We need a pair of ordinary office scissors: two blades, two finger loops, for paper, thin card, tape and the odd bit of light cloth. Our office-supply customers sell them hung on a card, and people buy on price, so this is a cheap product. Plan on 500,000 pairs a year. They live in a desk tray, so no longer than 185 mm and no wider than 70 mm when shut, and under 50 g.

One stroke should cut at least 60 mm, and a single sheet must cut cleanly right out to the tips, not fold between the blades. Each finger opening should be at least 33 by 17 mm and kind to the fingers over an afternoon of cutting. Somebody will try them on wire, so they have to survive a strong hand squeezing with 150 N while the blades are blocked. They'll get damp hands and tape glue, and they'll be knocked off desks, say 1 m onto a hard floor. Squeezed shut on nothing, they should stop with the tips just crossed and not nip the skin between the loops. And they mustn't go loose after a few months, which is what people complain about most.

We're a stamping and plastics moulding shop. Two things to respect: every extra mould has to earn its place, and there's nobody on the line to adjust each pair by feel. It has to come off the press right.

## Design

**What the hand and the paper ask**

The worst load is 150 N on the loops with the blades blocked. The loop centre lies 66 mm behind the pivot, but a finger can press at the back of the loop, about 80 mm behind it. With wire caught as near as 8 mm ahead of the pivot, the edge then sees 150 × 80 / 8 = 1,500 N and the pivot 1,500 + 150 = 1,650 N.

Paper asks for something else: two edges that touch at one point all the way to the tips. That needs light sideways pressure at the edges and no end play at the pivot, in every pair, without adjustment.

**One half, used twice**

| Choice | Options | Decision |
|---|---|---|
| Halves | A large and a small loop; two equal loops | Equal. One half turned over makes the other, so one blade die, one handle mould and one liner mould serve both. Unequal loops add two moulds |
| Loop | Steel all round the loop inside plastic; plastic loop on a steel tang | Tang. A steel band 4 × 1.8 mm round both loops adds about 10 g and brings the pair to 55 g, over the limit |
| Pivot | Screw and nut; plain rivet; shouldered rivet with disc spring | Sprung rivet. A screw needs setting by feel. A plain rivet turns 0.1 mm of length error into looseness or a jam |
| Soft grip | Separate pushed-in ring; second shot | Second shot. A ring needs hands on the line and can work loose |

For two equal halves to lie level, each handle is symmetrical about the inner face of its blade. The 1.8 mm steel therefore sits to one side of the plastic's middle.

The tips reach 75.5 mm ahead of the pivot and the loops end 89 mm behind it. That makes 165 mm closed, and 61 mm over the loops.

**The blade**

The blade is martensitic stainless 420, hardened to about 52 HRC: it resists damp hands and still holds an edge. It is 1.8 mm thick and about 11 mm wide at the pivot. A wide bevel, 3 mm across, thins it to 0.7 mm at the edge line, and a narrow facet at 30 degrees from square makes the edge itself. Little steel is then left to remove when sharpening.

The straight ground edge is 67.5 mm long and ends about 8 mm ahead of the pivot. A 60 mm stroke takes about 35 degrees of opening, with the loop centres some 70 mm apart, which a hand manages.

**From the finger to the steel**

The tang runs 25 mm into the handle along its inner edge. For 150 N at mid-loop, the pressure of its edge on the plastic is 150/(1.8 × 25) + 6 × 150 × 31/(1.8 × 25²) = 28 MPa. A 15 mm tang would press with about 85 MPa, half as much again as PC/ABS bears.

A rounded notch in the inner edge fills with plastic, so the tang can't pull out. It leaves the steel 4.9 mm wide. With the load at the back of the loop and no help from the plastic, the stress there is 150 × 54 / (1.8 × 4.9²/6) = about 1,100 MPa, against a yield near 1,400 MPa. The notch's 5 mm radius raises it by about a fifth, to some 1,350 MPa. That is too close to call: it must be worked out in full, and the notch made shallower if need be.

The loop carries the finger alone, so it is about 12 mm deep where it joins the neck. The soft layer takes only 0.8 mm of this depth on each side, and it ends in a cove of 3 mm radius, which doesn't notch the loop.

**Keeping two edges touching**

Each blade is bowed toward its mate, 0.7 mm at the tip when free. Crossed on the pivot, the two press edge on edge, by estimate with 4 N at the tips.

The rivet holds them with a disc spring, 8 × 4.2 × 0.3 mm. Its tail is rolled over until a washer is tight on the shoulder. The length of the shoulder, not the press, then sets the spring: 0.14 mm of squeeze out of 0.25 mm, or 95 N. With the shoulder 0.03 mm out and each blade 0.01 mm out, a spring of nominal height still gives between 70 and 120 N. The spring also takes up wear, and friction keeps the blades at any angle.

The shank is 4 mm in 4.1 mm holes, and solid through both blades. Shear is 1,650 / 12.6 = 131 MPa. Soft 304 begins to yield near 120 MPa and breaks near 300 MPa, so the worst squeeze on wire may set the shank a little, but won't shear it. A set shank loosens the pivot, so the rivet must get a thicker shank, with holes and spring to suit, or a stronger steel that still rolls over.

**Where it stops**

A pip on each handle, 40 mm behind the pivot, meets its twin when the tips overlap by 1.4 mm. Beside the finger openings the pips could nip skin, so they sit ahead of them, on a larger face as the force is greater there. From the back of the loop they take 150 × 80 / 40 = 300 N on 13.1 mm², or 23 MPa. They keep the loops 1 mm apart at the narrowest place, and a hard squeeze bends the loops closer. That gap can still nip, and must be widened by trial on hands. Opening ends at about 133 degrees, where each handle's nose meets the back of the other blade.

**Pieces, materials and processes**

| Piece | Material | Process, and what it asks |
|---|---|---|
| Blade, 2 | Stainless 420 | Progressive die, press quench, grinding, polishing, setting to gauge, sharpening. Rounded corners; 0.2 mm of stock beyond the edge |
| Handle, 2 | Black PC/ABS | Moulded round the finished blade. Flat parting on the blade's inner face; 1.5 degrees of draft |
| Liner, 2 | Blue TPE | Second shot on the handle, in a grade that bonds to PC/ABS and is keyed through a hole in it |
| Rivet, 1 | Stainless 304 | Cold headed, hollowed at the tail, trimmed at the rim; shoulder then sized to within 0.03 mm. A ductile grade that rolls over |
| Cap, 1 | Blue PP | Moulded. Lugs ramped on both sides, to strip off the core |
| Washer, 1 | Stainless 304 | Bought, ISO 7089 M3 |
| Disc spring, 1 | Spring steel | Bought, DIN 2093 B |

The cap hides the rivet's head and the spring. It snaps on, so it needs no glue.

**Putting it together**

1. Finish the blades completely; no hardening can follow the plastic.
2. Mould the handle round each tang, then the liner over the handle.
3. Turn one half over, oil it round the pivot and lay the other on it.
4. Put the washer behind and the spring on top, and push the rivet through.
5. Roll the tail over, make a test cut and snap on the cap.

**Against the brief**

| Target | Verdict |
|---|---|
| 185 × 70 mm at most | Met: 165 × 61 mm |
| Under 50 g | Met: 45 g, of which the blades are 2 × 1.54 cm³ × 7.75 = 24 g |
| 60 mm in one stroke | Met: about 66 mm, opened to 63 degrees |
| Clean cut to the tips | To be tested, also on thin card, tape and light cloth; it rests on the bow |
| Opening 33 × 17 mm | Met: 37 × 19.5 mm |
| Kind to the fingers | To be tested; the soft layer is only 0.8 mm |
| 150 N, blades blocked | Not met at the rivet, 131 MPa against a yield near 120 MPa. Tang's notch to be worked out: some 1,350 MPa against a yield near 1,400 MPa. Loop to be tested: 42 MPa at worst in the loop, which yields near 55 MPa, see below |
| Damp and glue | To be tested: stainless steel and plastics outside, but the spring under the cap is only phosphated, and must be stainless if it rusts |
| 1 m fall | To be tested |
| Stops with the tips crossed, no nip | Stop met, 1.4 mm of overlap; nip not met, with the 1 mm gap between the loops to be widened by trial on hands |
| Stays snug | To be tested: at the limits, 0.04 mm of squeeze is left to take up wear |
| Cheap | Not costed; three moulds and one blade die. The cost must show before release whether the liner's and cap's moulds earn their place |
| Hung on a card | Card not drawn yet; a tie can pass through the finger openings |

Weak spots, all still open:

- **Loop strength.** I estimate 33 MPa in the plastic with 150 N at mid-loop, but 42 MPa with all of it at the very back. The tang's edge presses with 39 MPa in that case. ABS begins to yield at 40 to 45 MPa, which would leave no margin for repeated abuse. The handles are therefore PC/ABS, which yields near 55 MPa, 1.3 times that 42; it costs more, and the liner's bond needs a test.
- **Wear allowance.** A shoulder left as headed, to within 0.08 mm, would at its longest, with the thinnest blades, leave only 0.04 mm of squeeze to take up wear. A spring 0.05 mm low, which DIN 2093 allows, would use up even that. The shoulder is therefore sized to within 0.03 mm after heading, an added cost, which leaves 0.14 − 0.03 − 0.02 − 0.05 = 0.04 mm; whether that outlasts some months of cutting must be tested on pairs at these limits. At the nominal sizes, a hard cut that forces the blades 0.11 mm apart presses the spring flat.
- **Pivot play.** It is 0.1 mm as drawn, but 0.2 mm if hole and shank are each 0.05 mm out, and wire squeezed hard beside the pivot may add to it. Hole and shank must be held closer if it can be felt.
- **Thick plastic.** Up to 6.3 mm of solid PC/ABS remains at the root of the loop. It cools slowly and may sink a little; if a moulding trial shows it, the root must be packed and cooled for longer, as thinning it would weaken the loop.
- **The bow.** It has to survive hardening, so the quench plates must be curved and each blade gauged and corrected. That is the price of having no adjustment at assembly, and the correction must itself be made to gauge, not by feel.

**Gap and rivet still to be changed**

The wider gap between the loops and the stronger rivet aren't yet in the model that follows, and hold up its release. The gap's width has to be found on hands, with the loops squeezed hard; the 70 mm limit leaves 9 mm for it.

design.py (build123d, millimetres) builds the pieces and their assembly, and ends with product, the parts list, where each made piece names the folder of its shop programs. Its other words: bodies: what moves as one, the first standing still; joins: how the copies of a body hold; joints: a tree, each at 0 in the pose drawn; holds_by: the pair that keeps a setting, or hand, or load; lifted: off the floor for this move; flexible: thin and springy; stops: copies that meet at the end of a range; order: each copy with the way it comes from, and how far; show: about six seconds of the product at work; set: formed after fitting; yearly: how many are made in a year; spec: the ratings, loads, sizes and flows of such a product; tolerances: datums, sizes and fits that matter, by piece.

FILE: design.py
"""Office scissors: two like halves (blade, handle, soft liner) on a sprung, capped shoulder rivet."""
import math
from functools import cache

from build123d import *


# A half has its origin on the pivot, its tip toward -x, its loop toward +y and the blade's inner face on z = 0.
# Outlines are lists of corners: (x, y, radius).

# Blade
BLADE_T = 1.8
PIVOT_HOLE = 4.1
TIP_X, TIP_W = -75.5, 1.4
EDGE_STOCK = 0.2  # the blank stands so far beyond the ground edge
BACK = [(TIP_X, -TIP_W / 2, 0.5), (-50, -4.1, 300), (6, -5.9, 1)]
# The tang ends in the neck; it is notched against pulling out.
TANG = [(27.5, 6.3, 5), (33, 3.5, 3), (47.5, 3, 1), (47.5, 5.5, 3), (43, 12.6, 2), (33, 12.6, 10), (17, 7.8, 20)]
FRONT = [(5.5, 5.7, 80), (-6, 5.3, 0), (TIP_X, TIP_W / 2 + EDGE_STOCK, 0.5)]
BLANK = BACK + TANG + FRONT
EDGE_ANGLE = 3.6  # of the cutting edge to the centre line
BEVEL_W, LAND = 3, 0.7  # the wide bevel thins the edge to LAND
BEVEL_ANGLE = math.degrees(math.atan((BLADE_T - LAND) / BEVEL_W))
FACET_ANGLE = 60  # the cutting facet, 30 from square
# Each pass of the wheel: straight length from the tip, radius on which it runs out, height at the edge, angle.
GRINDS = [(61.5, 9, LAND, BEVEL_ANGLE), (67.5, 3, 0, FACET_ANGLE)]
# When free, the blade bows toward its mate, by 0.7 mm at the tip. The edges press on each other
# all along the cut, at the tips with 4 N; shut, the tips touch and leave a gap of 0.2 mm behind them. It is drawn flat
BOW = [(-6, 0.2), (-32, 0.3), (-56, 0.8)]  # (x, angle)

# Handle and liner
OUTLINE = [(14, 2.8, 0), (22.5, 2.8, 10), (29, 1.5, 25), (90, 0.3, 10), (89, 16.5, 12), (78, 28.5, 26), (55.5, 32.5, 30),
           (32, 14, 60), (14, 8.5, 0)]
FINGER_HOLE = [(46, 7, 7), (90.5, 5.2, 6), (78.5, 21, 23), (63, 28.5, 21), (48, 19.5, 9)]
SOFT_ZONE = [(29, 16, 0), (45.5, 5.2, 52), (70.5, 3.8, 200), (88, 4.2, 7), (84.5, 17, 12), (70, 29, 25), (53, 26, 25),
             (46.4, 21.7, 0.8), (42, 26, 0)]  # where the soft second shot lies
NOSE = [(10, 0, 0), (28, 0, 0), (15, 7.7, 0), (15, 12, 0), (10, 12, 0)]  # trimmed off where the steel enters
LOOP_T = 12  # the loop is deepest at its roots, where a full squeeze bends it most
# Half the thickness along the handle, from the slim neck to the end of the loop: (x, z).
SIDE = [(13, 3.3), (24, 3.6), (33, 4.6), (45, LOOP_T / 2), (62, LOOP_T / 2), (91, 5.2)]
OUTER_R, INNER_R, NOSE_R = 2.6, 1.9, 0.5
DRAFT, NOSE_DRAFT = 1.5, 5
COVER = 0.8  # the soft layer over the rigid core
COVE_R, COVE_BACK = 3, 0.4  # it ends in a cove, which doesn't notch the loop; the cove's back lies so far behind the seam
# The liner locks through the first hole; the second is left by the pins that steady the tang's end in the mould.
KEY_HOLES, KEY_D = [(42, 16), (42, 10.5)], 2.5
STOP_X, STOP_W, STOP_L, STOP_TAPER = 40, 3.6, 1.5, 18  # ahead of the finger openings, away from the skin
STOP_H = 4.4
OPENING = 132.7  # the nose of each handle meets the back of the other blade
HAND_N = 150  # the most that a hand squeezes

# Pivot
# The rivet's shoulder stops the washer, and so sets the spring: 95 N, or 70 to 120 N with shoulder and blades at their limits.
SHOULDER_TOL = 0.03  # on its length, sized after heading
SPRING_D, SPRING_HOLE, SPRING_T = 8, 4.2, 0.3  # disc spring DIN 2093 B 8
SPRING_FREE, SPRING_H = 0.55, 0.41  # its height, free and fitted
WASHER_D, WASHER_HOLE, WASHER_T = 7, 3.2, 0.5  # ISO 7089 M3
RIVET_D, STEM_D = PIVOT_HOLE - 0.1, WASHER_HOLE - 0.1  # in the blades, and in the washer
RIVET_BORE, BORE_Z = 2, -BLADE_T  # the rivet is solid through both blades
HEAD_D, HEAD_H, HEAD_CHAMFER = 8.7, 1.3, 0.3
COLLAR_D, COLLAR_H = 6, 0.5  # the collar makes room for the cap's lugs
TAIL_D, TAIL_H = 4.6, 0.55
RIVET_R, ROOT_R, ROLL_R = 0.25, 0.1, 0.6  # radii of its edges, under its head and inside the rolled tail
HEAD_Z, WASHER_Z = BLADE_T + SPRING_H, -BLADE_T - WASHER_T
SHOULDER = [(STEM_D / 2, -BLADE_T, 0), (RIVET_D / 2, -BLADE_T, ROOT_R)]
COLLAR = [(RIVET_D / 2, HEAD_Z, ROOT_R), (COLLAR_D / 2, HEAD_Z, RIVET_R), (COLLAR_D / 2, HEAD_Z + COLLAR_H, ROOT_R)]
BORE = [(0, BORE_Z, 0), (RIVET_BORE / 2, BORE_Z, RIVET_R)]
CAP_D, CAP_R = 10.5, 0.7
CAP_H, CAP_DOME, CAP_DRAFT, RECESS_R = 2.8, 0.7, 3, 0.25
CAP_GAP = 0.15  # the cap clears the turning blade
CAP_BORE = HEAD_D - 0.1  # it grips the rim of the head
# Three lugs snap under the head and draw the cap down on it. They are ramped on both sides, to strip off the core.
LUGS, LUG, LUG_ARC = 3, 0.3, 30  # count, depth, degrees round the bore
LUG_BACK, LUG_BITE = 0.2, 0.03  # the rise of the back, and how far it stands into the head


def rounded(corners, grow=0):
    """A flat face within the corners, each rounded to its radius, and grown by so much all round."""
    with BuildSketch() as sketch:
        with BuildLine():
            FilletPolyline([c[:2] for c in corners], radius=[c[2] for c in corners], close=True)
        make_face()
        if grow:
            offset(amount=grow)
    return sketch.face()


def drafted(face, height, angle):
    """The face raised from the parting plane: it narrows by the angle, or widens if that is negative."""
    with BuildPart() as prism:
        extrude(face, height)
        draft(prism.faces().filter_by(Plane.XY, reverse=True), Plane.XY, angle)
    return prism.part


def wheel_path(length, radius):
    """The grinding wheel's way: along the cutting edge from beyond the tip, then curving off the blade."""
    with BuildLine(Plane(origin=(TIP_X, TIP_W / 2, 0)).rotated((0, 0, EDGE_ANGLE))) as path:
        Line((-2, 0), (length, 0))
        JernArc((length, 0), (1, 0), radius, 60)
    return path.wire()


@cache
def make_blade():
    clear, top = 2 * EDGE_STOCK, BLADE_T + EDGE_STOCK
    with BuildPart() as blade:
        extrude(rounded(BLANK), BLADE_T)
        Cylinder(PIVOT_HOLE / 2, 3 * BLADE_T, mode=Mode.SUBTRACT)
        for length, radius, z, angle in GRINDS:
            path, slope = wheel_path(length, radius), math.tan(math.radians(angle))
            with BuildSketch(Plane(path @ 0, x_dir=(path % 0).rotate(Axis.Z, 90), z_dir=path % 0)):
                Polygon((clear, z - clear * slope), (clear, top), ((z - top) / slope, top), align=None)
            sweep(path=path, mode=Mode.SUBTRACT)
    return blade.part


def loop(cover=0):
    """Neck and loop above the parting plane, less a cover all round."""
    hole = rounded(FINGER_HOLE, cover)
    with BuildPart() as form:
        add(drafted(rounded(OUTLINE, -cover), LOOP_T, DRAFT))
        add(drafted(hole, LOOP_T, -DRAFT), mode=Mode.SUBTRACT)
        with BuildSketch(Plane.XZ):  # side view
            with BuildLine():
                top = Spline([(x, z - cover) for x, z in SIDE])
                Polyline(top @ 0, (SIDE[0][0], -1), (SIDE[-1][0], -1), top @ 1)
            make_face()
        extrude(amount=SIDE[-1][0], both=True, mode=Mode.INTERSECT)
        rims = [e for e in form.edges() if min(v.Z for v in e.vertices()) > 1 and abs((e @ 0).X - (e @ 1).X) > 0.01]
        inner = [e for e in rims if hole.distance_to(((e @ 0.5).X, (e @ 0.5).Y)) < 1]
        fillet([e for e in rims if e not in inner], OUTER_R - cover)
        fillet(inner, INNER_R - cover)
    return form.part


@cache
def grip():
    """The outer form of handle and liner together, above the parting plane."""
    with BuildPart() as form:
        add(loop())
        add(drafted(rounded(NOSE), LOOP_T, -NOSE_DRAFT), mode=Mode.SUBTRACT)
        nose = form.faces(Select.LAST).filter_by(GeomType.PLANE).filter_by(lambda f: f.normal_at().X < -0.3)
        fillet([e for e in nose.edges() if e.center().Z > 0.01], NOSE_R)
        with BuildSketch(Plane.ZX.shift_origin((STOP_X, 0, 0))):  # closing stop
            SlotOverall(STOP_H, STOP_W)
        extrude(amount=STOP_L, taper=-STOP_TAPER)
        split(bisect_by=Plane.XY)
    return form.part


@cache
def soft_zone():
    """The room that the handle leaves to the liner, above the parting plane."""
    with BuildPart() as zone:
        add(drafted(rounded(SOFT_ZONE, COVE_BACK), LOOP_T, -DRAFT))
        add(loop(COVER), mode=Mode.SUBTRACT)
        fillet([e for e in zone.edges(Select.NEW) if e.center().Z > 0.01], COVE_R)
        with BuildSketch():
            with Locations(KEY_HOLES):
                Circle(KEY_D / 2)
        extrude(amount=LOOP_T / 2, taper=-DRAFT)
    return zone.part


@cache
def first_shot():
    """The handle's outer form, above the parting plane."""
    with BuildPart() as form:
        add(grip())
        add(soft_zone(), mode=Mode.SUBTRACT)
    return form.part


@cache
def make_handle():
    with BuildPart() as handle:
        add(first_shot())
        mirror(about=Plane.XY)
        add(make_blade(), mode=Mode.SUBTRACT)
    return handle.part


@cache
def make_liner():
    with BuildPart() as liner:
        add(grip())
        add(soft_zone(), mode=Mode.INTERSECT)
        mirror(about=Plane.XY)
        add(make_blade(), mode=Mode.SUBTRACT)
    return liner.part


def head(diameter=HEAD_D, chamfer=HEAD_CHAMFER, edge=0):
    """The rivet's outline from its shoulder up. The rim is trimmed, which leaves a square edge for the cap."""
    rim, top = diameter / 2, HEAD_Z + HEAD_H
    return [*SHOULDER, *COLLAR, (rim, HEAD_Z + COLLAR_H, edge), (rim, top - chamfer, 0), (rim - chamfer, top, 0), (0, top, 0)]


def make_rivet():
    """As set, with its origin between the blades."""
    end = WASHER_Z - TAIL_H
    tail = [(RIVET_BORE / 2, end, ROLL_R), (TAIL_D / 2, end, RIVET_R), (TAIL_D / 2, WASHER_Z, 0), (STEM_D / 2, WASHER_Z, 0)]
    with BuildPart() as rivet:
        with BuildSketch(Plane.XZ):
            add(rounded(BORE + tail + head()))
        revolve(axis=Axis.Z)
    return rivet.part


def make_disc_spring():
    """As fitted; its outer edge stands on z = 0."""
    outer, inner = SPRING_D / 2, SPRING_HOLE / 2
    with BuildPart() as spring:
        with BuildSketch(Plane.XZ):
            Polygon((outer, 0), (outer, SPRING_T), (inner, SPRING_H), (inner, SPRING_H - SPRING_T), align=None)
        revolve(axis=Axis.Z)
    return spring.part


def make_washer():
    with BuildPart() as washer:
        with BuildSketch():
            Circle(WASHER_D / 2)
            Circle(WASHER_HOLE / 2, mode=Mode.SUBTRACT)
        extrude(amount=WASHER_T)
    return washer.part


def make_cap():
    """The skirt's rim lies on z = 0."""
    outer, bore = CAP_D / 2, CAP_BORE / 2
    catch, recess = SPRING_H + COLLAR_H - CAP_GAP + LUG_BITE, SPRING_H + HEAD_H - CAP_GAP
    shoulder = (outer - math.tan(math.radians(CAP_DRAFT)) * (CAP_H - CAP_DOME), CAP_H - CAP_DOME)
    with BuildPart() as cap:
        with BuildSketch(Plane.XZ) as section:
            with BuildLine():
                Polyline((0, CAP_H), (0, recess), (bore, recess), (bore, 0), (outer, 0), shoulder)
                TangentArc((0, CAP_H), shoulder, tangent=(1, 0))
            make_face()
            fillet(section.vertices().sort_by_distance(shoulder)[0], CAP_R)
            fillet(section.vertices().sort_by_distance((bore, recess))[0], RECESS_R)
        revolve(axis=Axis.Z)
        for n in range(LUGS):
            with BuildSketch(Plane.XZ.rotated((0, 0, n * 360 / LUGS))):
                Polygon((bore, 0), (bore, catch), (bore - LUG, catch - LUG_BACK), align=None)
            revolve(axis=Axis.Z, revolution_arc=LUG_ARC)
    return cap.part


# Closed, with the tips toward +y; it lies on the crowns of the handles and on the lower blade.
TILT, PIVOT = 2.17, [0, 0, 4.35]
UPPER = Location(PIVOT, (-TILT, 0, -90))
LOWER = UPPER * Rot(180, 0, 0)
UP, DOWN, TO_LOOPS = list(UPPER.z_axis.direction), list(LOWER.z_axis.direction), list(UPPER.x_axis.direction)

if __name__ == "__main__":
    blade, handle, liner = make_blade(), make_handle(), make_liner()
    assembly = Compound(children=[
        LOWER * blade,  # Blade-1
        LOWER * handle,  # Handle-1
        LOWER * liner,  # Liner-1
        UPPER * blade,  # Blade-2
        UPPER * handle,  # Handle-2
        UPPER * liner,  # Liner-2
        UPPER * Pos(0, 0, WASHER_Z) * make_washer(),  # Washer-1
        UPPER * Pos(0, 0, BLADE_T) * make_disc_spring(),  # Disc spring-1
        UPPER * make_rivet(),  # Rivet-1
        UPPER * Pos(0, 0, BLADE_T + CAP_GAP) * make_cap(),  # Cap-1
    ])

product = {
    "name": "Office scissors, 165 mm",
    "yearly": 500000,
    "pieces": {
        "Blade": {"folder": "blade", "material": "stainless steel 420", "finish": "stainless steel"},
        "Handle": {"folder": "handle", "material": "PC/ABS", "finish": "black plastic"},
        "Liner": {"folder": "liner", "material": "TPE", "finish": "#6096fe plastic"},
        "Rivet": {"folder": "rivet", "material": "stainless steel 304", "finish": "stainless steel", "set": True},
        "Cap": {"folder": "cap", "material": "PP", "finish": "#5c8dff plastic"},
        "Washer": {"bought": "ISO7089 M3", "material": "stainless steel 304", "finish": "stainless steel"},
        "Disc spring": {"bought": f"disc spring DIN 2093 B, {SPRING_D} x {SPRING_HOLE} x {SPRING_T}, {SPRING_FREE} high when free, 118 N",
                        "material": "spring steel 51CrV4", "finish": "phosphated, dark grey", "grams": 0.09, "flexible": True},
    },
    # Both blades can turn on the rivet; it is counted with the lower half, with all that it carries
    "bodies": {"lower half": ["Blade-1", "Handle-1", "Liner-1", "Rivet-1", "Washer-1", "Disc spring-1", "Cap-1"],
               "upper half": ["Blade-2", "Handle-2", "Liner-2"]},
    "joins": [["Handle-1", "Blade-1", "overmould"], ["Liner-1", "Handle-1", "overmould"],
              ["Handle-2", "Blade-2", "overmould"], ["Liner-2", "Handle-2", "overmould"],
              ["Rivet-1", "Washer-1", "stake"],  # the tail is rolled over until the washer is tight on the shoulder
              ["Cap-1", "Rivet-1", "snap"]],
    "joints": [{"name": "open", "type": "hinge", "on": "lower half", "moves": "upper half", "at": PIVOT, "axis": UP,
                "range": [0, OPENING], "holds_by": ["Blade-2", "Blade-1"], "lifted": True}],
    "stops": [{"joint": "open", "at": 0, "between": ["Handle-2", "Handle-1"]},
              {"joint": "open", "at": OPENING, "between": ["Handle-2", "Blade-1"]}],
    # Handles and liners are not slid on, but injection moulded where they sit
    "order": [{"put": ["Blade-1"]},
              {"put": ["Handle-1"], "from": TO_LOOPS, "travel": 60},
              {"put": ["Liner-1"], "from": UP, "travel": 10},
              {"group": "upper half", "steps": [{"put": ["Blade-2"]},
                                                {"put": ["Handle-2"], "from": TO_LOOPS, "travel": 60},
                                                {"put": ["Liner-2"], "from": UP, "travel": 10}]},
              {"put": ["@upper half"], "from": UP, "travel": 15},
              {"put": ["Washer-1"], "from": DOWN, "travel": 10},
              {"put": ["Disc spring-1"], "from": UP, "travel": 10},
              {"put": ["Rivet-1"], "from": UP, "travel": 10},
              {"put": ["Cap-1"], "from": UP, "travel": 10}],
    "show": [{"move": {"open": 70}, "seconds": 1.4}, {"move": {"open": 0}, "seconds": 1.2}, {"move": {"open": 40}, "seconds": 0.8},
             {"move": {"open": 0}, "seconds": 0.8}, {"move": {"open": 40}, "seconds": 0.8}, {"move": {"open": 0}, "seconds": 0.8}],
    "tolerances": {"Rivet": {"datums": [[(RIVET_D + COLLAR_D) / 4, 0, HEAD_Z], [RIVET_D / 2, 0, 0]],
                             "features": [{"at": [(STEM_D + RIVET_D) / 4, 0, -BLADE_T], "place": SHOULDER_TOL}]}},
    "spec": {"size": [165, 61, None], "grams": 45, "use": "hand-held, indoor", "drop_mm": 1000,
             "loads": [{"joint": "open", "newtons": HAND_N}]},
}
